Our storage enclosures hold 3.5-inch drives in three rows per 2U, and technicians change them from the front aisle while the rack runs.
We need a hot-swap tray that carries one drive, plugs it into the backplane and locks it there.

1. Volume: 100,000 a year. We and our suppliers cover machining, wire work, moulding, casting, laser cutting, stamping, extrusion, heading, rubber, coating and catalogue hardware.
2. Drive: SFF-8301, 101.6 × 147 × 26.1 mm, 0.67 kg. Four 6-32 screws, from below (heads 5.4 × 1.3 mm) or the sides (100° heads, 5.5 mm). It sits in one of two positions, 13.7 mm apart, the forward one for an interposer.
3. Bay: steel guides 104.6 mm apart, rows at 28.8 mm pitch. A stop meets the tray's rear edge 2.3 mm ahead of the rearmost drive's connector end.
4. The bay's left edge is a full-height steel lip, 2 mm thick, flush with the guide. Its rear face is 178.8 mm ahead of that connector end. There is 4 mm of free room past its edge, before and behind it.
5. With the tray shut, nothing stands more than 10 mm ahead of the lip (rack door).
6. Plugging drag is 40 N. The hand gives at most 15 N, over at least the last 3.5 mm, in and out.
7. Swapping takes one hand and no tool. The grip offers 15 mm of finger room and takes a 20 N pull.
8. A guard prevents accidental release and shows its state. A second lock, worked by flat screwdriver, holds against 40 N at the grip.
9. Four backplane lamps sit 1.5 mm above the tray's underside, at 6.45 mm pitch, the first 35.2 mm left of centre. The first, third and fourth must show in front.
10. Static drains before the connector mates. Earth contacts along the top are at most 40 mm apart.
11. The drive gives off 13 W. Air flows front to rear and warms by at most 12 °C.
12. Service: 5 to 35 °C, 10 g shock for 11 ms.
13. Empty mass: at most 210 g.

## Design

Positions are in mm: x from the centreline, y rearward from the bezel's back face. Heights are from the sliding plane.

## 2.7 mm of height to share

The pitch is 28.8 and the drive takes 26.1. The remaining 2.7 must hold the floor, the screw heads, the light path and the running gap.

The floor is 0.8 steel, stepped up 1.4 at both sides, with dimples 0.2 high under the drive. The seat is 1.4 + 0.8 + 0.2 = 2.4 high, so the drive's top is at 28.5 and 0.3 remains to the next tray. The 1.3 screw heads lie in the 1.6 under the dimples. Light bars 1.3 thick lie on the floor, 0.3 below the drive.

Across the bay, the pan is 104 outside and 102.4 inside. That leaves 0.3 to each guide and 0.4 to each side of the drive.

Sheet of 1.0 would raise the drive to 28.7. Pan and shield weigh about 140 g, so it would also add 35 g and bring the tray to 222 g, over the limit.

## Choices for the layout

| Question | Chosen | Alternative | Why it loses |
|---|---|---|---|
| Carrier | folded steel channel | moulded frame | 1.5 per side less 0.7 of clearance leaves a 0.8 wall, 163 long, with no earth path |
| Plugging | cam lever on the lip | straight push on a fixed grip | needs 40 N against 15 N |
| Latch | sliding button with hooks | flexing plastic hook | an arm 11 long and 1.5 thick, bent 2, strains 1.5 × 1.5 × 2 / 11² = 3.7 %, too much for repeated use |
| Earth contact | sprung metal fingers | conductive foam | foam is dragged sideways at every swap |

## A lever that works on the lip

The lever lies flat across the front and pivots at x = -46.9, y = -14.2. Its tip is 76.5 from the pivot. Two pairs of claws straddle the lip. The rear pair reaches 3.3 past the lip's edge and draws the tray in; the front pair pushes it out.

- **Closing:** the lip's edge slides along the rear claws, which gives the drag an arm of about 9.3 where the stroke begins and less further in. Before friction at the lip, it asks at most 40 × 9.3 / 76.5 = 4.9 N at the tip. The lever spring adds 1.1 N, and pushing the hooks aside an estimated 3 to 5 N.
- **Stroke:** the rear claws stand squarely behind the lip from about 4.3 out. Opening the lever to 50° pushes the tray out about 3.9, at an arm of up to 8.0: 40 × 8.0 / 76.5 = 4.2 N, before friction.
- **Entering:** at 50° the rear claws fold inside the tray's width and pass the lip. The front claws then meet it and start to swing the lever shut.
- **Finger room:** the spring throws the lever out 21° before the front claws touch the lip. The tip is then 76.5 × sin 21° = 27 out, but its end flange reaches back, so about 16 is clear ahead of the bezel; fully open, about 48. Front claws 2 wide would touch at 18° and leave only 12, so they are 1.5 wide. The gap between front and rear claws runs 1.1 deeper than the lip's edge, which clears it as the lever swings.
- **Open stop:** 20 N at the tip gives 1,530 N·mm. Two heels, each 5.8 long and 0.73 wide, bear on the bezel 2.4 to 8.2 from the pivot. The peak pressure is about 48 MPa.

## Latch, guard and tool lock

Two hooks on the button enter eyes in the lever's end flange and overlap it by 1.35. The button travels 2, so it lets go with 0.65 to spare. Its 20° ramps let the lever snap shut. The flange leans 10°, so the hooks push out a lever that has not latched.

The button runs on a 2 mm rod. A sleeve lengthens its guide to 15.5, which resists tilting when a thumb presses off the rod's line.

The guard is a ribbed slider in the button's face. Moved down 2.4, it drops a bolt into the bezel's floor. The bolt has 0.4 of room, well under the 1.35 needed for release.

The tool lock is a quarter-turn rotor in the lever, 13.2 from the pivot, with a cam that passes behind two ledges of the bezel. A 40 N pull at the tip becomes 40 × 76.5 / 13.2 = 232 N there. The rotor's neck has 3.9 mm², so it carries 60 MPa.

Under a rotor head 4.5 wide, the lever's 0.8 face might dish from about 30 N at the tip. The head is therefore 10 wide and presses near its rim. On a face 26 high, a ring load d wide bends the middle in proportion to 2.6 × ln(26 / d) + 0.7 × (1 - (d / 26)²), which is 5.2 for 4.5 and 3.1 for 10. The face so holds to about 30 × 5.2 / 3.1 = 50 N, before its keyhole is counted. The head is 1.6 thick and carries about 120 MPa, roughly half of what zinc yields at.

## Air, light and earth through one front

The drive's heat needs 13 / (1.2 × 1005 × 12) = 0.9 l/s. The lever has 28 hexagons, 4.7 across corners, together 402 mm², so air enters at 2.2 m/s. The bezel's windows and the shield's holes each have about twice that area.

Four clear bars run from the lamps under the drive, through the shield, to the front. The lever has windows for three; the second bar is spare.

Three fingers on the shield's top, 35.7 apart, stand about 0.7 high and bridge the 0.3 gap. Four more in the pan's walls touch the guides. The shield's foot meets the fingers of the tray below.

## Pieces and processes at 100,000 a year

| Piece | Material | Process | What it asks of the shape |
|---|---|---|---|
| Pan, shield | galvanised steel DX51D, 0.8 | progressive dies | one thickness, inside radii of 0.64 |
| Fingers, 7 | phosphor bronze, 0.08 | progressive die | radii of two thicknesses |
| Lever | S355, 0.8 | progressive die, tumbled, painted black | even wall, room for paint in the holes |
| Lock cam | S355, 1.8 | pierced, blanked, zinc plated | rounded corners |
| Bezel | PC-ABS V0 | moulded, three slides | 2 mm walls, draft, cored bosses |
| Slider | PC-ABS V0 | two-plate mould | no undercuts |
| Button | acetal | moulded, one slide | holes and sleeve in line |
| Light pipe | clear PC | polished mould | even section, gentle bends |
| Rotor | zinc | die-cast, tumbled, painted, riveted | parting along its axis |
| Pivot pin | C10C | headed, nickel plated, riveted | solid tail to upset |
| Lever spring | 301 stainless | wire former | open coils |
| Button and lock springs | 304 stainless | coiled | closed ends |

Bought parts are a 2 × 20 stainless rod with a knurled end and five 2.2 × 8 screws for plastics.

## Order of assembly

1. Put the rotor through the lever, add its spring and cam, and rivet.
2. Fit slider and spring to the button, set it in the bezel, and press in the rod.
3. Place the lever spring on a slave pin. Hold the button aside, add the lever, and push the pivot pin in from above. Rivet its tail.
4. Slide the light pipe under the pan's tabs and thread the shield over its ends.
5. Bring up the front on its two pegs and drive the five screws from behind.
6. Clip in the seven fingers.

## Check against the brief

| Need | Verdict |
|---|---|
| 1. Volume | met: every made piece comes from a die, a mould or an automatic former |
| 2. Drive and screws | met: both positions have bottom and side holes |
| 3. Bay | met in width, 104; open in height: 28.5, and 28.7 at the pivot pin's head, which leaves 0.1 to the foot of the tray above as that slides past. Tolerances can use that up, so the head must become flush; sprung fingers bridge the gaps |
| 4. Lip | met: the claws reach 3.5 past its edge at most, in mid-swing, and 3.8 of the 4 free with the tray against the left guide |
| 5. Within 10 of the lip | met: 7.3 |
| 6. 15 N, 3.5 stroke | stroke met, about 3.9; force about 11 N in and 4 N out, to be tested |
| 7. Grip | one hand and no tool: met, unless the tool lock is set; finger room about 16 when the lever springs out, but 0.2 on claw or lip would take it under 15, so their tolerances must be worked out; 20 N to be tested, as the stop dents from an estimated 30 N |
| 8. Guard | met: locked, the button moves 0.55 of the 1.35 it needs (0.4 at the bolt and 0.15 of play at the slider), and the slider stands 2.4 lower |
| 8. Tool lock, 40 N | not shown yet: the rotor is strong enough, but the 50 N of the lever's face must be worked out again with the keyhole, then tested |
| 9. Lamps | positions met; brightness to be tested |
| 10. Earth | met: 35.7 apart; the wall fingers touch over 100 before the connector |
| 11. 12 °C rise | to be tested: the front is open enough, but the gap under the drive is only 1.6 high, and the pressure it takes must first be compared with the enclosure's fans |
| 12. Temperature, shock | temperature met: at most 35 + 12 = 47 °C, and PC-ABS softens from about 80 °C; shock to be tested, at 66 N from the drive, 16.5 N a screw |
| 13. Mass | met: 187 g of 210 g |

One more point stays open. If the button is pressed while the tool lock is set, the lever comes about 2 mm ajar on the cam's play and must be pushed home; the tray stays in. Setting the guard too prevents this. The buyer has yet to say whether that will do; if not, the cam must also block the button.

design.py (build123d, millimetres) builds the pieces and their assembly, and ends with product, the parts list, where each made piece names the folder of its shop programs. Its other words: bodies: what moves as one, the first standing still; joins: how the copies of a body hold; joints: a tree, each at 0 in the pose drawn; after: joints that move first; holds_by: the pair that keeps a setting, or hand, or load; flexible: thin and springy; stops: copies that meet at the end of a range; followers: pushed along until they touch; springs: their two ends; order: each copy with the way it comes from, and how far; show: about six seconds of the product at work; set: formed after fitting; part_of: the larger machine; limbs: a latch, tab or flap that bends as part of its piece; carries: the load of its use; yearly: how many are made in a year; spec: the ratings, loads, sizes and flows of such a product; turn: leaves its place by turning; aside: pushed off its place meanwhile; tools: tool points with their payload.

FILE: design.py
"""3.5-inch hot-swap drive tray. x runs across, y to the rear from the bezel's back face, z up."""
from math import cos, degrees, radians, sin, sqrt, tan

from build123d import *


# Drive, SFF-8301: 101.6 x 147 x 26.1, 6-32 UNC; holes are measured from the connector end
DRIVE_HOLE_X, BOTTOM_HOLES = 95.25 / 2, (41.28, 41.28 + 44.45)
SIDE_HOLE_Z, SIDE_HOLES = 6.35, (28.5, 28.5 + 41.6, 28.5 + 101.6)
DRIVE_ENDS = (165.5, 151.8)  # the drive plugs in directly, or sits forward of the enclosure's interposer
DRIVE_CLEAR = 3.8  # from below: 6-32 wafer-head screws, with flat heads of 5.4 x 1.3 at most
SIDE_CLEAR, SIDE_SINK_D, SIDE_CONE = 4.2, 5.6, 100  # from the side: 6-32 countersunk tray screws, whose heads of 5.5 lie flush

# Front of the tray; it is as high as the drive on its seats, so that three rows fit 2U
HALF_W, HALF_H, MID, FRONT = 52, 13.5, 15, -19.5
TOP = MID + HALF_H
WINDOW_W, WINDOW_H, WINDOW_Z = 3.9, 1.2, -10.65

# Pan
SHEET = 0.8
BEND_R = 0.8 * SHEET
PAN_FRONT, PAN_REAR, WALL_TOP = 2 * SHEET + BEND_R, 163.2, 15
FLOOR_X, LEDGE_X, LEDGE_RISE = 37.4, 39.4, 1.4
DIMPLE_D, DIMPLE_H = 5.4, 0.2
SEAT = LEDGE_RISE + SHEET + DIMPLE_H
WALL_X, POST_TOP = HALF_W - SHEET / 2, TOP - SHEET - 0.3
PAN_SECTION = [(0, SHEET / 2), (FLOOR_X, SHEET / 2), (LEDGE_X, LEDGE_RISE + SHEET / 2), (WALL_X, LEDGE_RISE + SHEET / 2), (WALL_X, POST_TOP)]
WALL_EDGE = [(PAN_FRONT, POST_TOP, 0.5), (7.5, POST_TOP, 1), (11, WALL_TOP, 2), (152, WALL_TOP, 5), (PAN_REAR, 11.8, 1.5)]  # y, z, radius
NOTCH_X, NOTCH_Y = (-2.5, 43), 161.2
VENT_D = 4
VENTS = [(-10 + 5 * (row % 2) + 10 * i, 157.8 - 4.8 * row) for row in range(31) for i in range(5 - row % 2)]
DIMPLES = [(side * DRIVE_HOLE_X, end - y) for side in (-1, 1) for end in DRIVE_ENDS for y in BOTTOM_HOLES]
WALL_HOLES, WALL_HOLE_Z = [end - y for end in DRIVE_ENDS for y in SIDE_HOLES], SEAT + SIDE_HOLE_Z
RELIEF_L, RELIEF_TOP = 4.5, 3.8  # the reliefs beside the dimples run through the wall's bend
LEDGE_SLOT, LEDGE_SLOT_L, LEDGE_SLOT_W = (47, 149.6), 4.6, 3.2

# Two ears of the walls and a flange of the floor are screwed against the shield; beside them the floor runs up to it
EAR_SECTION = [(WALL_X, PAN_FRONT + 1), (WALL_X, 1.5 * SHEET), (43.5, 1.5 * SHEET)]
EAR_HALF, EAR_R = 11.5, 1.5
SILL_SECTION = [(PAN_FRONT + 1, SHEET / 2), (1.5 * SHEET, SHEET / 2), (1.5 * SHEET, 8)]
SILL_X, SILL_RELIEF, SILL_RELIEF_Y = (-11, 35.5), 1, PAN_FRONT + SHEET
APRON_X, APRON_Y = 50, SHEET + 0.1
SCREW_X, SCREW_Z, SCREW_CLEAR, SCREW_L = 48.4, 7, 2.7, 8  # the heads reach the ears' bends
EAR_SCREWS, SILL_SCREW = [(i * SCREW_X, MID + j * SCREW_Z) for i in (-1, 1) for j in (-1, 1)], (1.4, 5)
SCREWS = [*EAR_SCREWS, SILL_SCREW]
PEG_D, PEG_L, PEG_HOLE, PEG_SLOT = 2, 2, 2.2, 0.5  # two pegs of the bezel locate shield and pan, in a hole and a slot

# Shield; its foot lies in the sliding plane, guards the light pipe, and bears on the bay's floor or the fingers of the tray below
FOOT_Y, FLANGE_Y = -7, 4.4
SHIELD_SECTION = [(FOOT_Y, SHEET / 2), (SHEET / 2, SHEET / 2), (SHEET / 2, TOP - SHEET / 2), (FLANGE_Y, TOP - SHEET / 2)]
SHIELD_VENT_D, PORT_Y, PORT_TOP = 4.3, -1.1, 3.4  # ports for the light pipe's bars
SHIELD_VENTS = [(5.6 * (i - 7 + row % 2 / 2), 9.6 + 4.8 * row) for row in range(4) for i in range(15 - row % 2)]

# EMI finger: a clip round the edge of one slot, an arch that springs back from flat, and a tip that dips into a second slot
FINGER_T, FINGER_W, FINGER_RADII = 0.08, 6, (0.16, 0.16, 2, 9, 0.3)
CLIP_THROAT = SHEET + 0.12  # the clip's root clears the sheet; its jaw slopes in behind it and grips with its tip
FINGER_SECTION = [(1.2, 0.03 - SHEET), (-0.25, -FINGER_T - CLIP_THROAT), (-0.25, 0), (0.4, 0), (4.6, 0.87), (9, 0), (9.4, -0.5)]
SLOT_L, CLIP_SLOT_W, TIP_SLOT_W, TIP_SLOT = 6.4, 1.2, 1.2, 9.4  # the clip goes through its slot root first
TOP_FINGERS, TOP_FINGER_Y, SIDE_FINGERS = [1.4 + 35.7 * i for i in (-1, 0, 1)], 2.4, (41, 104)

# Light pipe: four bars, with webs that lie in openings of the floor and slide under its tabs; the bars stand higher than the tabs
BAR_W, BAR_T, BAR_PITCH, BAR_R = 3.2, 1.3, 6.45, 12
BARS = [-35.2 + BAR_PITCH * i for i in range(4)]
BAR_PATH = [(161.6, SHEET + BAR_T / 2), (-2, SHEET + BAR_T / 2), (-10, MID + WINDOW_Z), (-18, MID + WINDOW_Z)]
TIE_W = 2
TIES = (APRON_Y + TIE_W / 2, 74, 157.5)  # the front tie stops against the shield
TAB_W, TAB_H, TAB_ROOT, OPENING_W, OPENING_L = 2.2, 1.15, 0.8, 4.8, 7.3
WEB_W, WEB_L, WEB_Z, WEB_BACK = OPENING_W - 0.3, 2, (0.15, TAB_H - 0.1), 2.1
TAB_SECTION = [(TAB_ROOT, SHEET / 2), (0, SHEET / 2), (-1.9, SHEET / 2 + TAB_H), (-4.2, SHEET / 2 + TAB_H)]
TABS = [(BARS[gap] + BAR_PITCH / 2, 58 + 23 * row) for row in range(5) for gap in ((1,) if row % 2 else (0, 2))]  # roots

# Lever; heights of lever, bezel, button and slider are from the middle of the front
LEVER_T, LEVER_R, LEVER_BACK, LEVER_TIP, OPEN = 0.8, 0.64, -10.5, 29.6, 50
LEVER_BEND = LEVER_T + LEVER_R
PIVOT = (-46.9, -14.2)
# The bay's lip is 2 thick and ends 0.3 beside the tray, which the rear claws hold home against the bay's stop.
# The lever springs out 21 degrees before the front claws meet the lip, and its whole swing moves the tray 3.9
FRONT_CLAW_X, FRONT_CLAW_W, REAR_CLAW_X, REAR_CLAW_W = -54.1, 1.5, -55.6, 2.8
THROAT_X, THROAT_R, CLAW_TIP_R, CLAW_NOSE_R = -51.2, 0.5, 0.5, 0.8
LOBE, LOBE_R, LOBE_BLEND, SEAM = (12.9, -8.2), 7.5, 3, 0.5
OVERTRAVEL = round(degrees(SEAM / (LEVER_TIP - PIVOT[0])), 2)  # the seam closes after the hooks have dropped in
HEX_R = 2.35
HEXES = [(-23.6 + 9.65 * (i + row % 2 / 2), 3.6 * (row - 2)) for row in range(5) for i in range(6 - row % 2)]
WINDOWS = [BARS[i] for i in (0, 2, 3)]  # the second bar is spare
PANEL_X, PANEL_L, PANEL_W, PANEL_R, PANEL_DEPTH = -37.9, 19.6, 16.2, 1, 0.3  # it takes the rotor's wide head
RELIEF_BACK = 1  # reliefs beside the end flange's bend
# End flange with two eyes; it leans in, so that the hooks push out a lever that is not latched
CATCH_HALF, CATCH_END, CATCH_Y, CATCH_L, CATCH_W, CATCH_R, CATCH_LEAN = 11.2, -8.7, -10.3, 6.6, 4.4, 1.5, 10
CATCH_ROOT = (LEVER_TIP - LEVER_BEND + (LEVER_R + LEVER_T / 2) * tan(radians(45 + CATCH_LEAN / 2)), FRONT + LEVER_T / 2)
catch_at = lambda y: (CATCH_ROOT[0] - (y - CATCH_ROOT[1]) * tan(radians(CATCH_LEAN)), y)
CATCH_SECTION = [(LEVER_TIP - 2, CATCH_ROOT[1]), CATCH_ROOT, catch_at(CATCH_END)]
PIN_D, PIN_TAIL_D, PIN_PLAY, PIN_LEAD, SINK = 2.8, 2, 0.2, 0.15, 0.55
PIN_SUNK, PIN_SHOULDER = SINK + PIN_PLAY / 2, LEVER_T - HALF_H
PIN_PROFILE = [(0, -HALF_H), (PIN_TAIL_D / 2 + PIN_SUNK, -HALF_H), (PIN_TAIL_D / 2, PIN_SUNK - HALF_H), (PIN_TAIL_D / 2, PIN_SHOULDER),
               (PIN_D / 2 - PIN_LEAD, PIN_SHOULDER), (PIN_D / 2, PIN_SHOULDER + 2 * PIN_LEAD), (PIN_D / 2, HALF_H - PIN_SUNK),
               (PIN_D / 2 + PIN_SUNK - 0.2, HALF_H - 0.2), (PIN_D / 2 + PIN_SUNK - 0.2, HALF_H), (1.3, HALF_H + 0.2), (0.8, HALF_H + 0.2), (0.4, HALF_H - 0.3), (0, HALF_H - 0.3)]
WIRE, COIL_R, COIL_PITCH, COILS, LEG_ANGLES, PRELOAD = 1, 2.2, 1.45, 11, (30, 14), 30  # 1.1 N at the tip of the shut lever

# Tool lock: a quarter turn lays the rotor's slot level and puts both ends of the cam behind ledges of the bezel
LOCK, LOCK_TURN = (-33.7, 0.9), 90
# The rotor's flange is wide, so that its pull doesn't dish the lever's face
ROTOR_D, FLATS, ROTOR_PLAY, FLANGE_D, FLANGE_H, NOSE_D, NOSE_H, KEY_W, KEY_DEPTH = 3.4, 1.8, 0.1, 10, 1.6, 3.4, 2.6, 0.8, 0.9
RIDGE_D, RIDGE_H, RIDGE_RAMP = 4.1, 0.25, 0.45  # the detent: a ridge under the flange, which the spring draws into the arms of the keyhole
NECK_D, STAKE_D, STAKE_H = 2.4, 3.6, 0.7
CAM_L, CAM_W, CAM_T, CAM_R, CAM_Y = 13, 6.6, 1.8, 1.5, -14.6
LOCK_SPRING_D, LOCK_SPRING_WIRE, LOCK_SPRING_L = 5.2, 0.5, CAM_Y - FRONT - PANEL_DEPTH - LEVER_T
# The lever's keyhole is a cross: the rotor turns in two of its corners, and the other two stop its flats
ARM, ARM_END, BORE = (FLATS + ROTOR_PLAY) / 2, RIDGE_D / 2 + ROTOR_PLAY, ROTOR_D / 2 + ROTOR_PLAY
LAND = sqrt(BORE**2 - ARM**2)
LAND_MID = BORE**2 / (LAND + ARM)
KEYHOLE = [(s * u, s * v, *r) for s in (1, -1) for u, v, *r in (
    (ARM_END, -ARM, 0.4), (ARM_END, ARM, 0.4), (LAND, ARM), (LAND_MID, LAND_MID, BORE - 0.1), (ARM, LAND), (ARM, ARM_END, 0.4), (-ARM, ARM_END, 0.4), (-ARM, ARM))]

# Bezel
WALL, DRAFT, SHUT_DRAFT, DECK, SIDE_END = 2, 0.6, 3, -7.4, -19.3
IN_W, IN_H, DECK_BACK = HALF_W - WALL, HALF_H - WALL, DECK + 1.8
LUG_R, LUG_Z, LUG_ROOT, HEEL_Y = 4, (9.5, HALF_H - LEVER_T - 0.15), -4, -4.9  # the open lever's rear claws swing back to HEEL_Y
ROOM, KEEPER_WALL, KEEPER_REACH, KEEPER_FLARE = 0.4, 2.2, 7.3, 12  # ROOM: round the bolts of both locks
KEEPER_HALF = CAM_W / 2 + ROOM
KEEPER_POCKETS = [((LOCK[0] + side * KEEPER_HALF, LOCK[0] - side * CAM_L / 2), (LOCK[1], LOCK[1] + side * KEEPER_REACH)) for side in (-1, 1)]
AIR_WINDOWS, AIR_W, AIR_H = [(6 + 9.2 * i, 1.2) for i in range(-3, 3)], 7.6, 17.5
INSIDE_R, EDGE_R, POST_HALF, POST_WALL, POST_END, SHROUD_WALL = 0.6, 0.5, 3.5, 1.6, -16, 1.7
BOSS_D, PILOT_D, POCKET_DEPTH = 4.6, 1.75, 1
GROOVE_TOP, SHROUD_END = -9.6, -17.9
SHROUD_X = (BARS[0] - WINDOW_W / 2 - SHROUD_WALL, BARS[-1] + WINDOW_W / 2 + SHROUD_WALL)
NOSE, NOSE_R, NOSE_END = (44.6, -22.2), 40, (HALF_W, -18)  # the front curves out to here, then rounds off to the side

# Release button and its lock slider
TRAVEL, BUTTON_HALF, BUTTON_WALL, BUTTON_X, BUTTON_BACK, BOX_X = 2, 11.4, 1.5, 31, -8, (31.5, 42.5)
POST_X = (BOX_X[0] + BUTTON_WALL + TRAVEL + ROOM, BOX_X[1] - BUTTON_WALL)  # the post stands inside the button, which rests against it
ROD_SEAT_X = IN_W - 1  # a pad on the side wall grips the rod's knurl, seats the spring and stops the sleeve
SLEEVE_D, SLEEVE_END = 4, ROD_SEAT_X - TRAVEL
HOOK_TIP, HOOK_RAMP, RAMP_L, HOOK_Z, HOOK_W = (26.9, CATCH_Y - 0.1), 20, 4.7, 7, 2.4
HOOK = [HOOK_TIP, (HOOK_TIP[0] + RAMP_L * tan(radians(HOOK_RAMP)), HOOK_TIP[1] - RAMP_L), (BUTTON_X + 0.1, -17.9)]
RIBS, RIB_R, RIB_L = [34.2 + 2.8 * i for i in range(4)], 0.7, 16.5
ROD_D, ROD_L, KNURL_L, ROD_X, ROD_Y = 2, 20, 2.5, 31.6, -13
ROD_HOLE, ROD_RUN = ROD_D + 0.1, ROD_D + 0.2
SPRING_D, SPRING_WIRE, SPRING_L = 5.2, 0.45, ROD_SEAT_X - BOX_X[1] + 0.05
SLIDER_X, SLIDER_W, NECK_W, SLIDE, PLAY = 46.3, 3, 1.3, 2.4, 0.15
SLIDER_Z, NECK_TOP, DETENT_Z, DETENT, BOLT_L = (SLIDE - IN_H - 0.1, 9), -2, 7, 0.55, 1.7
GRIPS, GRIP_R, GROOVE_W = [7.2 - 1.55 * i for i in range(6)], 0.4, 1.6
PAD_Y, LIP_Y, ARM_T = -22.15, (-21, -19.8), 1.4
BOLT_AT, BOLT_HOLE = (SLIDER_X, LIP_Y[1] + PLAY + ARM_T / 2), (SLIDER_W + 2 * ROOM, ARM_T + 2 * ROOM)
BUTTON_END = (50.2, LIP_Y[1])
FACE_BACK = [BUTTON_END, (44.2, LIP_Y[1]), (42.9, -19), (BUTTON_X, -17.7)]


def lean(depth, draft=DRAFT):
    return abs(depth) * tan(radians(draft))


def drafted(xs, zs, root, tip, draft=DRAFT, mode=Mode.ADD, radius=0):
    """A block of xs by zs at y = root that narrows toward y = tip; with a negative draft it widens."""
    w, h, d = abs(xs[1] - xs[0]), abs(zs[1] - zs[0]), lean(tip - root, draft)
    with BuildPart(mode=Mode.PRIVATE) as block:
        Wedge(w, abs(tip - root), h, d, d, w - d, h - d, rotation=(180 * (tip < root), 0, 0))
        if radius:
            fillet(block.edges(), radius)
    add(Pos(sum(xs) / 2, (root + tip) / 2, sum(zs) / 2) * block.part, mode=mode)


def folded(plane, points, thickness, radius):
    """The section of a bent sheet, from the corners of its middle line and the inside radius."""
    radii = radius if isinstance(radius, tuple) else (radius,) * (len(points) - 2)
    with BuildSketch(plane) as section:
        with BuildLine():
            FilletPolyline(*points, radius=[r + thickness / 2 for r in radii])
        trace(line_width=thickness)
    return section.sketch


def rounded(plane, corners):
    """A polygon of corners (u, v) or (u, v, radius)."""
    with BuildSketch(plane) as shape:
        Polygon(*[c[:2] for c in corners], align=None)
        for u, v, r in (c for c in corners if len(c) == 3):
            fillet(shape.vertices().sort_by_distance((u, v))[0], r)
    return shape.sketch


def screw_holes():
    """The holes in shield and pan for the bezel's screws and pegs."""
    with BuildSketch(Plane.XZ) as holes:
        with Locations(SCREWS):
            Circle(SCREW_CLEAR / 2)
        with Locations((-SCREW_X, MID)):
            Circle(PEG_HOLE / 2)
        with Locations((SCREW_X, MID)):
            SlotCenterToCenter(PEG_SLOT, PEG_HOLE)
    return holes.sketch


def make_pan():
    with BuildPart() as pan:
        both_sides = lambda half: [(-x, z) for x, z in half[:0:-1]] + half[1:]
        extrude(folded(Plane.XZ, both_sides(PAN_SECTION), SHEET, BEND_R), PAN_REAR, dir=(0, 1, 0))
        extrude(rounded(Plane.YZ, [(PAN_FRONT, -1), *WALL_EDGE, (PAN_REAR, -1)]), HALF_W + 1, both=True, mode=Mode.INTERSECT)
        # Front end: apron, sill and ears
        apron = both_sides([*PAN_SECTION[:3], (APRON_X, PAN_SECTION[3][1])])
        extrude(folded(Plane.XZ.offset(-APRON_Y), apron, SHEET, BEND_R), PAN_FRONT, dir=(0, 1, 0))
        with Locations((sum(SILL_X) / 2, 0, 0)):
            Box(SILL_X[1] - SILL_X[0] + 2 * SILL_RELIEF, 2 * SILL_RELIEF_Y, 2 * SHEET, mode=Mode.SUBTRACT)
        extrude(folded(Plane.YZ.offset(SILL_X[0]), SILL_SECTION, SHEET, BEND_R), SILL_X[1] - SILL_X[0], dir=(1, 0, 0))
        for side in (-1, 1):
            extrude(folded(Plane.XY.offset(MID), [(side * x, y) for x, y in EAR_SECTION], SHEET, BEND_R), EAR_HALF, both=True)
        corners = pan.edges().filter_by(Axis.Y).filter_by_position(Axis.Z, SEAT, TOP).filter_by_position(Axis.X, -APRON_X, APRON_X)
        fillet(corners, EAR_R)
        extrude(screw_holes(), -PAN_FRONT, mode=Mode.SUBTRACT)
        # Drive seats; the screws' heads lie in the step under the ledge
        for z, mode in ((LEDGE_RISE + SHEET, Mode.ADD), (LEDGE_RISE, Mode.SUBTRACT)):
            with Locations([(x, y, z + DIMPLE_H / 2) for x, y in DIMPLES]):
                Cone(DIMPLE_D / 2 + DIMPLE_H, DIMPLE_D / 2, DIMPLE_H, mode=mode)
        with BuildSketch():
            with Locations(DIMPLES):
                Circle(DRIVE_CLEAR / 2)
            with Locations(VENTS):
                Circle(VENT_D / 2)
            with Locations(LEDGE_SLOT):
                SlotOverall(LEDGE_SLOT_L, LEDGE_SLOT_W)
            with Locations([(x, y + TAB_ROOT - OPENING_L / 2) for x, y in TABS]):
                RectangleRounded(OPENING_W, OPENING_L, 0.3)
            with Locations((sum(NOTCH_X) / 2, NOTCH_Y + 2)):
                RectangleRounded(NOTCH_X[1] - NOTCH_X[0], 4, 1)
        extrude(amount=SEAT, mode=Mode.SUBTRACT)
        # Tabs over the light pipe's webs
        tab = extrude(folded(Plane.YZ, TAB_SECTION, SHEET, BEND_R), TAB_W / 2, both=True, mode=Mode.PRIVATE)
        with Locations(TABS):
            add(tab)
        # Walls: countersunk holes for the drive, and slots for the fingers
        with Locations([Location((side * HALF_W, y, WALL_HOLE_Z), (0, 90 * side, 0)) for side in (-1, 1) for y in WALL_HOLES]):
            CounterSinkHole(SIDE_CLEAR / 2, SIDE_SINK_D / 2, 2 * SHEET, SIDE_CONE)
        with BuildSketch(Plane.YZ):
            for along, width in ((-CLIP_SLOT_W / 2, CLIP_SLOT_W), (TIP_SLOT, TIP_SLOT_W)):
                with Locations([(y + along, WALL_HOLE_Z) for y in SIDE_FINGERS]):
                    RectangleRounded(width, SLOT_L, 0.2)
        extrude(amount=HALF_W, both=True, mode=Mode.SUBTRACT)
        with Locations([(HALF_W * x / abs(x), y, 0) for x, y in DIMPLES]):
            Box(2 * (SHEET + BEND_R), RELIEF_L, 2 * RELIEF_TOP, mode=Mode.SUBTRACT)
    return pan.part


def make_shield():
    with BuildPart() as shield:
        extrude(folded(Plane.YZ, SHIELD_SECTION, SHEET, BEND_R), HALF_W, both=True)
        ends = shield.edges().filter_by(lambda e: abs(e.length - SHEET) < 0.01)
        fillet(ends.group_by(Axis.Y)[0] + ends.group_by(Axis.Y)[-1], 1)
        with BuildSketch(Plane.XZ):
            with Locations(SHIELD_VENTS):
                Circle(SHIELD_VENT_D / 2)
        extrude(amount=-SHEET, mode=Mode.SUBTRACT)
        extrude(screw_holes(), -SHEET, mode=Mode.SUBTRACT)
        with BuildSketch(Plane.XZ.offset(-PORT_Y)):
            with Locations([(x, 0) for x in BARS]):
                RectangleRounded(WINDOW_W, 2 * PORT_TOP, 0.3)
        extrude(amount=PORT_Y - SHEET, mode=Mode.SUBTRACT)
        with BuildSketch(Plane.XY.offset(TOP)):
            with Locations([(x, TOP_FINGER_Y + CLIP_SLOT_W / 2) for x in TOP_FINGERS]):
                RectangleRounded(SLOT_L, CLIP_SLOT_W, 0.2)
        extrude(amount=-SHEET, mode=Mode.SUBTRACT)
    return shield.part

def make_finger():
    with BuildPart() as finger:
        extrude(folded(Plane.YZ, FINGER_SECTION, FINGER_T, FINGER_RADII), FINGER_W / 2, both=True)
    return finger.part

def make_light_pipe():
    with BuildPart() as pipe:
        for x in BARS:
            extrude(folded(Plane.YZ.offset(x), BAR_PATH, BAR_T, BAR_R), BAR_W / 2, both=True)
        with BuildSketch(Plane.XY.offset(SHEET)):
            with Locations([(sum(BARS) / 4, y) for y in TIES]):
                Rectangle(3 * BAR_PITCH, TIE_W)
            with Locations([(x, BAR_PATH[0][0]) for x in BARS]):
                Circle(BAR_W / 2)  # round ends gather the light of the backplane's lamps
        extrude(amount=BAR_T)
        with BuildSketch(Plane.XY.offset(WEB_Z[0])):
            with Locations([(x, y - WEB_BACK - WEB_L / 2) for x, y in TABS]):
                Rectangle(WEB_W, WEB_L)
        extrude(amount=WEB_Z[1] - WEB_Z[0])
    return pipe.part


def make_lever():
    face, flange = FRONT + LEVER_T / 2, HALF_H - LEVER_T / 2
    with BuildPart() as lever:
        channel = [(LEVER_BACK, flange), (face, flange), (face, -flange), (LEVER_BACK, -flange)]
        extrude(folded(Plane.YZ, channel, LEVER_T, LEVER_R), -REAR_CLAW_X, both=True)
        # Flanges: two claws for the bay's lip, and a notch round the bezel's lobe
        with BuildSketch() as plan:
            add(rounded(Plane.XY, [
                (FRONT_CLAW_X, FRONT - 1), (LEVER_TIP, FRONT - 1), (LEVER_TIP, LEVER_BACK, 1), (REAR_CLAW_X, LEVER_BACK, CLAW_TIP_R),
                (REAR_CLAW_X, LEVER_BACK - REAR_CLAW_W, CLAW_NOSE_R), (THROAT_X, LEVER_BACK - REAR_CLAW_W, THROAT_R),
                (THROAT_X, FRONT + FRONT_CLAW_W, THROAT_R), (FRONT_CLAW_X, FRONT + FRONT_CLAW_W, CLAW_TIP_R)]))
            with Locations(LOBE):
                Circle(LOBE_R + SEAM, mode=Mode.SUBTRACT)
            fillet(plan.vertices().sort_by_distance(LOBE)[:2], LOBE_BLEND)
        extrude(amount=HALF_H, both=True, mode=Mode.INTERSECT)
        with BuildSketch(Plane.XZ.offset(-FRONT)):
            claw = HALF_H - FRONT_CLAW_W
            with Locations((-HALF_W - 2, 0)):
                RectangleRounded(4, 2 * claw, 0.4)
            with Locations([(LEVER_TIP, side * (CATCH_HALF + HALF_H - LEVER_BEND) / 2) for side in (-1, 1)]):
                SlotOverall(2 * (LEVER_BEND + RELIEF_BACK), HALF_H - LEVER_BEND - CATCH_HALF)
            with Locations((LEVER_TIP, 0)):
                Rectangle(2 * LEVER_BEND, 2 * CATCH_HALF + 0.5)
            with Locations(HEXES):
                RegularPolygon(HEX_R, 6)
            with Locations([(x, WINDOW_Z) for x in WINDOWS]):
                RectangleRounded(WINDOW_W, WINDOW_H, 0.2)
        extrude(amount=-LEVER_T, mode=Mode.SUBTRACT)
        # End flange with the eyes for the hooks; its corners centre the lever between the bezel's walls
        extrude(folded(Plane.XY, CATCH_SECTION, LEVER_T, LEVER_R), CATCH_HALF, both=True)
        catch = Plane(catch_at(CATCH_Y), x_dir=(0, 0, 1), z_dir=Vector(1, 0).rotate(Axis.Z, CATCH_LEAN))
        fillet(lever.edges().filter_by(Axis((0, 0, 0), catch.z_dir)).group_by(Axis.Y)[-1], CATCH_R)
        with BuildSketch(catch):
            with Locations([(side * HOOK_Z, CATCH_L / 2) for side in (-1, 1)]):
                RectangleRounded(CATCH_W, CATCH_L, 0.3)
        extrude(amount=LEVER_T, both=True, mode=Mode.SUBTRACT)
        # Label panel, pressed in
        with BuildPart(mode=Mode.PRIVATE) as panel:
            with BuildSketch():
                RectangleRounded(PANEL_L + 2 * PANEL_DEPTH, PANEL_W + 2 * PANEL_DEPTH, PANEL_R + PANEL_DEPTH)
            extrude(amount=PANEL_DEPTH, taper=45)
        for y, mode in ((FRONT + LEVER_T, Mode.ADD), (FRONT, Mode.SUBTRACT)):
            with Locations(Location((PANEL_X, y, 0), (-90, 0, 0))):
                add(panel.part, mode=mode)
        extrude(rounded(Plane((LOCK[0], FRONT, LOCK[1]), (1, 0, 0), (0, -1, 0)), KEYHOLE), 2, dir=(0, 1, 0), mode=Mode.SUBTRACT)
        for side, d in ((1, PIN_D + PIN_PLAY), (-1, PIN_TAIL_D + PIN_PLAY)):
            with Locations(Location((*PIVOT, side * HALF_H), (90 - 90 * side, 0, 0))):
                CounterSinkHole(d / 2, d / 2 + SINK, 2, 90)
    return lever.part


def make_bezel():
    edge, heel = LEVER_BACK + SEAM, LEVER_BACK - PIVOT[1]
    stop = lambda y: (PIVOT[0] + (heel - (y - PIVOT[1]) * cos(radians(OPEN))) / sin(radians(OPEN)), y)  # where the open lever lies
    with BuildPart() as bezel:
        with BuildSketch() as plan:
            with BuildLine():
                Polyline(NOSE_END, (HALF_W, 0), (-HALF_W - 1, 0), (-HALF_W - 1, HEEL_Y), stop(HEEL_Y), stop(edge), (LEVER_TIP + SEAM, edge), (LEVER_TIP + SEAM + 0.1, FRONT))
                sweep_in = RadiusArc((LEVER_TIP + SEAM + 0.1, FRONT), NOSE, NOSE_R)
                TangentArc(sweep_in @ 1, NOSE_END, tangent=sweep_in % 1)
            make_face()
            with Locations(LOBE):
                Circle(LOBE_R)
            fillet(plan.vertices().filter_by_position(Axis.Y, edge - 0.01, edge + 0.01).sort_by_distance(LOBE)[:2], LOBE_BLEND + SEAM)
        extrude(amount=HALF_H + 1, both=True)
        drafted((-HALF_W, HALF_W), (-HALF_H, HALF_H), 0, -25, mode=Mode.INTERSECT)
        fillet([e for e in bezel.edges() if e.center().Y < FRONT and abs(e.center().Z) > IN_H], EDGE_R)
        # Room for lever and button
        drafted((-HALF_W - 1, IN_W), (-IN_H, IN_H), DECK, -25, -DRAFT, Mode.SUBTRACT, INSIDE_R)
        drafted((IN_W - 2, HALF_W + 1), (-IN_H - lean(SIDE_END - DECK), IN_H + lean(SIDE_END - DECK)), SIDE_END, -25, -DRAFT, Mode.SUBTRACT)
        # Hinge lugs
        with BuildPart():
            with BuildSketch():
                with Locations(PIVOT):
                    Circle(LUG_R)
                Polygon((PIVOT[0] - LUG_R, PIVOT[1]), (PIVOT[0] + LUG_R, PIVOT[1]), (PIVOT[0] + LUG_R + 0.3, LUG_ROOT), (0.1 - HALF_W, LUG_ROOT), (0.2 - HALF_W, DECK - 2), align=None)
            extrude(amount=HALF_H, both=True)
            drafted((-HALF_W - 1, -40), (-LUG_Z[1], LUG_Z[1]), LUG_ROOT, -20, mode=Mode.INTERSECT)
            drafted((-HALF_W - 1, -40), (-LUG_Z[0], LUG_Z[0]), DECK, -20, -DRAFT, Mode.SUBTRACT)
        # Hollow post and pad for the rod
        drafted((ROD_SEAT_X, IN_W + 1), (-POST_HALF, POST_HALF), DECK, POST_END)
        drafted(POST_X, (-POST_HALF, POST_HALF), DECK, POST_END)
        drafted((POST_X[0] + POST_WALL, POST_X[1] - POST_WALL), (POST_WALL - POST_HALF, POST_HALF - POST_WALL), DECK, POST_END - 0.1, -DRAFT, Mode.SUBTRACT)
        # Keeper of the tool lock, with a flared way in for the cam
        across = lambda half: (LOCK[0] - half, LOCK[0] + half)
        upright = lambda half: (LOCK[1] - half, LOCK[1] + half)
        drafted(across(KEEPER_HALF + KEEPER_WALL), upright(KEEPER_REACH + KEEPER_WALL), DECK, SHROUD_END)
        drafted(across(CAM_L / 2), upright(KEEPER_HALF), CAM_Y + CAM_T + 2 * ROOM, FRONT, -KEEPER_FLARE, Mode.SUBTRACT)
        # Hollow back with screw bosses and pegs, and a grooved shroud over the light pipe
        drafted((-IN_W, IN_W), (-IN_H, IN_H), DECK_BACK, 1, -DRAFT, Mode.SUBTRACT, INSIDE_R)
        for root, tip, low in ((DECK_BACK, 0, -IN_H - 1), (DECK, SHROUD_END, -LUG_Z[1])):
            drafted(SHROUD_X, (low, GROOVE_TOP + SHROUD_WALL), root, tip)
        for x in BARS:
            drafted((x - WINDOW_W / 2, x + WINDOW_W / 2), (-HALF_H - 1, GROOVE_TOP), 0, SHROUD_END - 1, -DRAFT, Mode.SUBTRACT)
        with Locations([Location((x, 0, z - MID), (-90, 0, 0)) for x, z in SCREWS]):
            Cone(BOSS_D / 2 + lean(DECK_BACK, 1), BOSS_D / 2, -DECK_BACK, align=(Align.CENTER, Align.CENTER, Align.MAX))
            Cone(PILOT_D / 2 - lean(DECK / 2), PILOT_D / 2 + lean(DECK / 2), -DECK, align=(Align.CENTER, Align.CENTER, Align.MAX), mode=Mode.SUBTRACT)
        for side in (-1, 1):
            drafted((side * (SCREW_X - PEG_HOLE / 2), side * (IN_W + 1)), (-PEG_HOLE / 2, PEG_HOLE / 2), DECK_BACK, 0)
            with Locations(Location((side * SCREW_X, PEG_L / 2, 0), (-90, 0, 0))):
                Cylinder(PEG_D / 2, PEG_L)
        chamfer(bezel.edges().group_by(Axis.Y)[-1], 0.3)
        for xs, zs in KEEPER_POCKETS:
            drafted(xs, zs, CAM_Y - ROOM, 0, -SHUT_DRAFT, Mode.SUBTRACT)
        # Air windows
        with BuildSketch(Plane.XZ.offset(-DECK_BACK)):
            with Locations(AIR_WINDOWS):
                RectangleRounded(AIR_W, AIR_H, 1)
        extrude(amount=DECK_BACK - DECK + INSIDE_R, both=True, mode=Mode.SUBTRACT)
        with Locations([(x, TOP_FINGER_Y - TIP_SLOT, HALF_H) for x in TOP_FINGERS]):
            Box(SLOT_L, TIP_SLOT_W, 2 * POCKET_DEPTH, mode=Mode.SUBTRACT)
        with Locations((*BOLT_AT, -HALF_H)):
            Box(*BOLT_HOLE, 2 * WALL, mode=Mode.SUBTRACT)
        with Locations(PIVOT):
            Hole((PIN_D + PIN_PLAY) / 2)
        with Locations(Location((HALF_W, ROD_Y, 0), (0, 90, 0))):
            Hole(ROD_HOLE / 2, ROD_L + 1)
    return bezel.part


def make_button():
    with BuildPart() as button:
        drafted(BOX_X, (-BUTTON_HALF - 1, BUTTON_HALF + 1), FRONT + 0.3, BUTTON_BACK)
        inside = BUTTON_HALF - BUTTON_WALL
        drafted((BOX_X[0] + BUTTON_WALL, BOX_X[1] - BUTTON_WALL), (-inside, inside), BUTTON_BACK + 1, FRONT - 1, mode=Mode.SUBTRACT, radius=INSIDE_R)
        with BuildSketch():
            with BuildLine():
                ramp = RadiusArc((BUTTON_X, FRONT + 0.1), (NOSE[0], NOSE[1] + 0.3), NOSE_R)
                TangentArc(ramp @ 1, BUTTON_END, tangent=ramp % 1)
                Polyline(*FACE_BACK, ramp @ 0)
            make_face()
        extrude(amount=BUTTON_HALF + 1, both=True)
        drafted((0, 60), (-BUTTON_HALF, BUTTON_HALF), PAD_Y - 0.5, BUTTON_BACK, mode=Mode.INTERSECT)
        for side in (-1, 1):
            with BuildPart():
                extrude(rounded(Plane.XY, [*HOOK, (BOX_X[0] + 1, HOOK[-1][1]), (BOX_X[0] + 1, HOOK[0][1])]), BUTTON_HALF, both=True)
                drafted((0, 60), (side * HOOK_Z - HOOK_W / 2, side * HOOK_Z + HOOK_W / 2), FRONT, BUTTON_BACK, mode=Mode.INTERSECT)
        with Locations([ramp @ ((x - BUTTON_X) / (NOSE[0] - BUTTON_X)) + (0, RIB_R / 2) for x in RIBS]):
            Cylinder(RIB_R, RIB_L)
        # Channel, slot and two detent grooves for the slider
        for width, back, top in ((SLIDER_W, LIP_Y[0], SLIDER_Z[1]), (NECK_W, LIP_Y[1], NECK_TOP + 0.3)):
            with Locations((SLIDER_X, back, top)):
                Box(width + 2 * PLAY, 2, 25, align=(Align.CENTER, Align.MAX, Align.MAX), mode=Mode.SUBTRACT)
        for z in (DETENT_Z, DETENT_Z - SLIDE):
            groove = [(LIP_Y[1], z - GROOVE_W / 2), (LIP_Y[1] - DETENT - 0.05, z), (LIP_Y[1], z + GROOVE_W / 2)]
            extrude(rounded(Plane.YZ.offset(SLIDER_X), groove), SLIDER_W / 2 + PLAY, both=True, mode=Mode.SUBTRACT)
        # A sleeve lengthens the guide on the rod, and carries the spring
        with Locations(Location((SLEEVE_END, ROD_Y, 0), (0, 90, 0))):
            length = SLEEVE_END - BOX_X[1] + BUTTON_WALL / 2
            Cone(SLEEVE_D / 2 + lean(length), SLEEVE_D / 2, length, align=(Align.CENTER, Align.CENTER, Align.MAX))
            Hole(ROD_RUN / 2, SLEEVE_END - BOX_X[0])
    return button.part


def make_slider():
    low, high = SLIDER_Z
    pad_back, arm = LIP_Y[0] - PLAY, LIP_Y[1] + PLAY
    with BuildPart() as slider:
        with BuildSketch(Plane.YZ):
            Polygon((PAD_Y, low), (pad_back, low), (pad_back, high), (PAD_Y, high), align=None)
            with Locations([(PAD_Y + 0.1, z) for z in GRIPS]):
                Circle(GRIP_R)
            # Back plate: above the neck the detent's spring arm, below it the bolt that drops into the bezel's floor
            Polygon((arm, low - BOLT_L), (arm + ARM_T, low - BOLT_L), (arm + ARM_T, DETENT_Z + 1), (arm, DETENT_Z + 1), (LIP_Y[1] - DETENT, DETENT_Z), (arm, DETENT_Z - 1), align=None)
        extrude(amount=SLIDER_W / 2, both=True)
        extrude(rounded(Plane.YZ, [(pad_back, low), (arm, low), (arm, NECK_TOP), (pad_back, NECK_TOP)]), NECK_W / 2, both=True)
    return slider.part


def make_pivot_pin():
    """Shoulder rivet with a hollow head; its tail is upset into the lower flange."""
    with BuildPart() as pin:
        with BuildSketch(Plane.XZ):
            Polygon(*PIN_PROFILE, align=None)
        revolve(axis=Axis.Z)
    return pin.part


COIL_TURN = 360 * COILS + 180 - sum(LEG_ANGLES)
COIL_H = COIL_PITCH * COIL_TURN / 360
LEGS = [(reach - (COIL_R + WIRE / 2) * cos(radians(a))) / sin(radians(a)) for reach, a in zip((DECK - PIVOT[1], PIVOT[1] - FRONT - LEVER_T - PANEL_DEPTH), LEG_ANGLES)]


def spring_path():
    """The lever spring's wire: a leg on the bezel, the coil, a leg on the lever."""
    coil = Helix(COIL_PITCH, COIL_H, COIL_R, (0, 0, -COIL_H / 2), mode=Mode.PRIVATE).rotate(Axis.Z, 90 + LEG_ANGLES[0])
    legs = [Vector(leg, 0).rotate(Axis.Z, a) for leg, a in zip(LEGS, (LEG_ANGLES[0], -LEG_ANGLES[1]))]
    return coil @ 0 + legs[0], coil, coil @ 1 + legs[1]


def make_lever_spring():
    start, coil, end = spring_path()
    with BuildPart() as spring:
        with BuildSketch(Plane(coil @ 0, z_dir=coil % 0)):
            Circle(WIRE / 2)
        sweep(path=coil, is_frenet=True)
        for face, leg in zip(spring.faces().filter_by(GeomType.PLANE).sort_by(Axis.Z), (start - coil @ 0, end - coil @ 1)):
            extrude(face, leg.length, dir=leg.normalized())
    return spring.part


def coil_room(d, wire, length):
    with BuildPart() as spring:
        with BuildSketch():
            Circle(d / 2)
            Circle(d / 2 - wire, mode=Mode.SUBTRACT)
        extrude(amount=length)
    return spring.part


def make_button_spring():
    return coil_room(SPRING_D, SPRING_WIRE, SPRING_L)


def make_lock_spring():
    return coil_room(LOCK_SPRING_D, LOCK_SPRING_WIRE, LOCK_SPRING_L)


def flatted(d, flats, z=0):
    """A circle with two flats."""
    with BuildSketch(Plane.XY.offset(z)) as section:
        Circle(d / 2)
        Rectangle(flats, d + 1, mode=Mode.INTERSECT)
    return section.sketch


def make_rotor():
    """z = 0 is the face that bears on the lever's panel."""
    shank = LEVER_T + LOCK_SPRING_L
    with BuildPart() as rotor:
        crest = FLATS / 2 - RIDGE_RAMP
        extrude(rounded(Plane.XZ, [(-FLATS / 2, 0), (-crest, -RIDGE_H), (crest, -RIDGE_H), (FLATS / 2, 0)]), RIDGE_D, both=True)
        Cylinder(RIDGE_D / 2, 1, mode=Mode.INTERSECT)
        revolve(rounded(Plane.XZ, [(0, 0), (FLANGE_D / 2, 0), (FLANGE_D / 2, FLANGE_H, 0.3), (NOSE_D / 2, FLANGE_H), (NOSE_D / 2, NOSE_H, 0.4), (0, NOSE_H)]), Axis.Z)
        with Locations((0, 0, NOSE_H)):
            Box(KEY_W, FLANGE_D, 2 * KEY_DEPTH, mode=Mode.SUBTRACT)  # for a 3 mm flat screwdriver
        extrude(flatted(ROTOR_D, FLATS), -shank)
        extrude(flatted(NECK_D, FLATS, -shank), -CAM_T)
        with Locations((0, 0, -shank - CAM_T - STAKE_H / 2)):
            Cone(STAKE_D / 2 - 0.3, STAKE_D / 2, STAKE_H)
    return rotor.part


def make_cam():
    with BuildPart() as cam:
        with BuildSketch():
            RectangleRounded(CAM_L, CAM_W, CAM_R)
            add(flatted(NECK_D + ROTOR_PLAY, FLATS + ROTOR_PLAY), mode=Mode.SUBTRACT)
        extrude(amount=CAM_T)
    return cam.part


def make_rod():
    """Bought pin whose knurled end is pressed into the bezel's side"""
    with BuildPart() as rod:
        Cylinder(ROD_D / 2, ROD_L, align=(Align.CENTER, Align.CENTER, Align.MIN))
        chamfer(rod.edges().filter_by(GeomType.CIRCLE).sort_by(Axis.Z)[0], 0.2)
        with Locations((0, 0, ROD_L - KNURL_L / 2)):
            Cylinder(ROD_HOLE / 2 + 0.01, KNURL_L)  # the knurl, 2.3 over its crests, at its mean diameter
    return rod.part


def make_screw():
    """Bought pan-head screw for plastics, 2.2 x 8"""
    with BuildPart() as screw:
        with BuildSketch(Plane.XZ):
            add(rounded(Plane.XY, [(0, -SCREW_L), (0.2, -SCREW_L), (1.1, 1.8 - SCREW_L), (1.1, 0), (2.1, 0), (2.1, 1.8, 0.8), (0, 1.8)]))
        revolve(axis=Axis.Z)
        with BuildSketch(Plane.XY.offset(1.8)):
            Rectangle(2, 0.5)
            Rectangle(0.5, 2)
        extrude(amount=-1, mode=Mode.SUBTRACT)
    return screw.part


AT_MID, AT_PIVOT = Pos(0, 0, MID), Pos(*PIVOT, MID)
LOCK_AT = (LOCK[0], FRONT + PANEL_DEPTH, MID + LOCK[1])

LEG_TIPS = [list(tip + (*PIVOT, MID)) for tip in spring_path()[::2]]
clip_in = lambda copy, at, axis, way: {"put": [copy], "turn": {"at": at, "axis": axis, "angle": 80}, "from": way, "travel": 5}

if __name__ == "__main__":
    finger, screw = make_finger(), make_screw()
    lock = Location(LOCK_AT, (-90, 0, 0))
    finger_places = [Location((x, TOP_FINGER_Y, TOP), (0, 0, 180)) for x in TOP_FINGERS]
    finger_places += [Location((side * HALF_W, y, WALL_HOLE_Z), (0, 90 * side, 0)) for side in (-1, 1) for y in SIDE_FINGERS]
    screw_places = [Location((x, 2 * SHEET, z), (-90, 0, 0)) for x, z in SCREWS]
    assembly = Compound(children=[
        Location() * make_pan(),  # Pan-1
        Location() * make_shield(),  # Shield-1
        Location() * make_light_pipe(),  # Light pipe-1
        *[place * finger for place in finger_places],  # EMI finger
        AT_MID * make_bezel(),  # Bezel-1
        *[place * screw for place in screw_places],  # Bezel screw
        AT_MID * make_lever(),  # Lever-1
        AT_PIVOT * make_pivot_pin(),  # Pivot pin-1
        AT_PIVOT * make_lever_spring(),  # Lever spring-1
        lock * Rot(180, 0, 0) * make_rotor(),  # Lock rotor-1
        lock * Pos(0, 0, LEVER_T) * make_lock_spring(),  # Lock spring-1
        lock * Pos(0, 0, LEVER_T + LOCK_SPRING_L) * make_cam(),  # Lock cam-1
        AT_MID * make_button(),  # Release button-1
        Pos(SLIDER_X, 0, MID) * make_slider(),  # Lock slider-1
        Location((ROD_SEAT_X, ROD_Y, MID), (0, -90, 0)) * make_button_spring(),  # Button spring-1
        Location((ROD_X, ROD_Y, MID), (0, 90, 0)) * make_rod(),  # Guide rod-1
    ])

product = {
    "name": "3.5-inch hot-swap drive tray",
    "yearly": 100000,
    "part_of": "storage enclosure",
    "pieces": {
        "Pan": {"folder": "pan", "material": "galvanised steel DX51D", "finish": "zinc steel"},
        "Shield": {"folder": "shield", "material": "galvanised steel DX51D", "finish": "zinc steel"},
        "EMI finger": {"folder": "finger", "material": "phosphor bronze", "finish": "phosphor bronze", "flexible": True},
        "Light pipe": {"folder": "light_pipe", "material": "PC", "finish": "clear"},
        "Bezel": {"folder": "bezel", "material": "PC-ABS V0", "finish": "black plastic"},
        "Lever": {"folder": "lever", "material": "structural steel S355", "finish": "black paint"},
        "Pivot pin": {"folder": "pivot_pin", "material": "cold-heading steel C10C", "finish": "nickel", "set": True},
        "Lever spring": {"folder": "lever_spring", "material": "stainless spring steel 301", "finish": "stainless steel"},
        "Release button": {"folder": "button", "material": "acetal (POM)", "finish": "#6b6d66 plastic"},
        "Lock slider": {"folder": "slider", "material": "PC-ABS V0", "finish": "#6b6d66 plastic"},
        "Button spring": {"folder": "button_spring", "material": "stainless steel 304", "finish": "stainless steel"},
        "Lock rotor": {"folder": "rotor", "material": "zinc", "finish": "black paint", "set": True},
        "Lock cam": {"folder": "cam", "material": "structural steel S355", "finish": "zinc steel"},
        "Lock spring": {"folder": "lock_spring", "material": "stainless steel 304", "finish": "stainless steel"},
        "Guide rod": {"bought": "hinge pin 2 x 20 with a knurled end", "material": "stainless steel 304", "finish": "stainless steel"},
        "Bezel screw": {"bought": "TAPPING 2.2x8"},
    },
    "bodies": {
        "tray": ["Pan-1"],
        "lever": ["Lever-1", "Pivot pin-1"],
        "button": ["Release button-1"],
        "slider": ["Lock slider-1"],
        "rotor": ["Lock rotor-1", "Lock cam-1"],
    },
    "joins": [
        ["Pivot pin-1", "Lever-1", "stake"], ["Lock rotor-1", "Lock cam-1", "stake"], ["Guide rod-1", "Bezel-1", "press"],
        *[[f"EMI finger-{n}", "Shield-1" if n < 4 else "Pan-1", "clamp"] for n in range(1, 8)],
    ],
    "joints": [
        {"name": "release", "type": "slide", "on": "tray", "moves": "button", "at": [BOX_X[0], ROD_Y, MID], "axis": [1, 0, 0], "range": [0, TRAVEL]},
        {"name": "swing", "type": "hinge", "on": "tray", "moves": "lever", "at": [*PIVOT, MID], "axis": [0, 0, -1], "range": [-OVERTRAVEL, OPEN],
         "after": {"release": TRAVEL}, "holds_by": ["Release button-1", "Lever-1"]},
        {"name": "slide lock", "type": "slide", "on": "button", "moves": "slider", "at": [SLIDER_X, LIP_Y[0], MID], "axis": [0, 0, -1], "range": [0, SLIDE],
         "holds_by": ["Lock slider-1", "Release button-1"]},
        {"name": "tool lock", "type": "turn-slide", "on": "lever", "moves": "rotor", "at": LOCK_AT, "axis": [0, 1, 0],
         "range": {"turn": [0, LOCK_TURN], "slide": [-RIDGE_H, 0]}, "holds_by": ["Lock rotor-1", "Lever-1"]},  # it lifts out of its detent as it turns
    ],
    "limbs": [{"name": "detent", "of": "Lock slider-1", "box": [[-2, LIP_Y[0] + 0.3, NECK_TOP + 0.2], [2, BOLT_AT[1] + ARM_T, SLIDER_Z[1]]],
               "at": [*BOLT_AT, MID + NECK_TOP + 0.2], "axis": [-1, 0, 0], "range": [0, 4.5]}],
    "followers": [
        {"joint": "detent", "between": ["Lock slider-1", "Release button-1"], "toward": -1},
        {"joint": "tool lock.slide", "between": ["Lock rotor-1", "Lever-1"], "toward": 1},
    ],
    "stops": [
        *[{"joint": "release", "at": at, "between": ["Release button-1", "Bezel-1"]} for at in (0, TRAVEL)],
        *[{"joint": "swing", "at": at, "between": ["Lever-1", "Bezel-1"]} for at in (-OVERTRAVEL, OPEN)],
        {"joint": "slide lock", "at": 0, "between": ["Lock slider-1", "Release button-1"]},
        {"joint": "slide lock", "at": SLIDE, "between": ["Lock slider-1", "Bezel-1"]},
        *[{"joint": "tool lock.turn", "at": at, "between": ["Lock rotor-1", "Lever-1"]} for at in (0, LOCK_TURN)],
    ],
    "springs": [
        {"copy": "Lever spring-1", "from": ["tray", LEG_TIPS[0]], "to": ["lever", LEG_TIPS[1]]},
        {"copy": "Button spring-1", "from": ["tray", [ROD_SEAT_X, ROD_Y, MID]], "to": ["button", [ROD_SEAT_X - SPRING_L, ROD_Y, MID]]},
        {"copy": "Lock spring-1", "from": ["lever", [LOCK[0], CAM_Y - LOCK_SPRING_L, LOCK_AT[2]]], "to": ["rotor", [LOCK[0], CAM_Y, LOCK_AT[2]]]},
    ],
    "order": [
        {"group": "lever", "steps": [
            {"put": ["Lever-1"]},
            {"put": ["Lock rotor-1"], "from": [0, -1, 0], "travel": 10},
            {"put": ["Lock spring-1"], "from": [0, 1, 0], "travel": 15},
            {"put": ["Lock cam-1"], "from": [0, 1, 0], "travel": 15}]},
        {"group": "button", "steps": [
            {"put": ["Release button-1"]},
            {"put": ["Lock slider-1"], "from": [0, 0, -1], "travel": 25},
            {"put": ["Button spring-1"], "from": [1, 0, 0], "travel": 12}]},
        {"group": "front", "steps": [
            {"put": ["Bezel-1"]},
            {"put": ["@button"], "from": [0, -1, 0], "travel": 25},
            {"put": ["Guide rod-1"], "from": [1, 0, 0], "travel": 25},
            {"put": ["Lever spring-1"], "from": [0, -1, 0], "travel": 25},  # a slave pin holds it until the pivot pin pushes that out
            {"put": ["@lever"], "from": [0, -1, 0], "travel": 25, "aside": {copy: [TRAVEL, 0, 0] for copy in ("Release button-1", "Lock slider-1", "detent")}},
            {"put": ["Pivot pin-1"], "from": [0, 0, 1], "travel": 32}]},
        {"put": ["Pan-1"]},
        {"put": ["Light pipe-1"], "path": [[0, -2.25, 0], [0, 0, 30]]},
        {"put": ["Shield-1"], "path": [[0, -3, 0], [0, -9, 2.8], [0, -15, 0]]},  # threaded over the light pipe's ends
        {"put": ["@front"], "from": [0, -1, 0], "travel": 25},
        {"put": [f"Bezel screw-{n}" for n in range(1, 6)], "from": [0, 1, 0], "travel": 12},
        # Each finger is also slid home along its jaw, until its tip drops into the second slot
        *[clip_in(f"EMI finger-{n}", [0, TOP_FINGER_Y + 0.2, TOP - SHEET / 2], [-1, 0, 0], [0, 0, 1]) for n in (1, 2, 3)],
        *[clip_in(f"EMI finger-{4 + 2 * i + j}", [side * WALL_X, y - 0.2, 0], [0, 0, -side], [side, 0, 0]) for i, side in enumerate((-1, 1)) for j, y in enumerate(SIDE_FINGERS)],
    ],
    "carries": [{"on": ["Pan-1"], "newtons": 66}],  # a drive of 0.67 kg at 10 g
    "show": [
        {"move": {"tool lock.turn": LOCK_TURN, "slide lock": SLIDE}, "seconds": 0.8},
        {"move": {"tool lock.turn": 0, "slide lock": 0}, "seconds": 0.8},
        {"move": {"release": TRAVEL}, "seconds": 0.5},
        {"move": {"swing": OPEN}, "seconds": 1},
        {"move": {"release": 0}, "seconds": 0.6},
        {"move": {"swing": 4}, "seconds": 1.2},
        {"move": {"swing": 1.2, "release": 1.5}, "seconds": 0.4},  # the lever's end flange rides down the hooks' ramps
        {"move": {"swing": 0}, "seconds": 0.3},
        {"move": {"release": 0}, "seconds": 0.3},
    ],
    "spec": {
        "mates": [["Pan-1", "drive 3.5 bay"]],
        "swap": {"pull": [0, -1, 0], "grip": "Lever-1", "release": "release", "tools": False},  # a flat screwdriver is needed if the tool lock is set
        "air": {"in": [0, -1, 0], "watts": 13, "rise": 12},  # the drive's heat
        "loads": [{"joint": "swing", "newtons": 20}],  # at the lever's tip
        "size": [108, 186, 29],
        "grams": 187,
    },
}
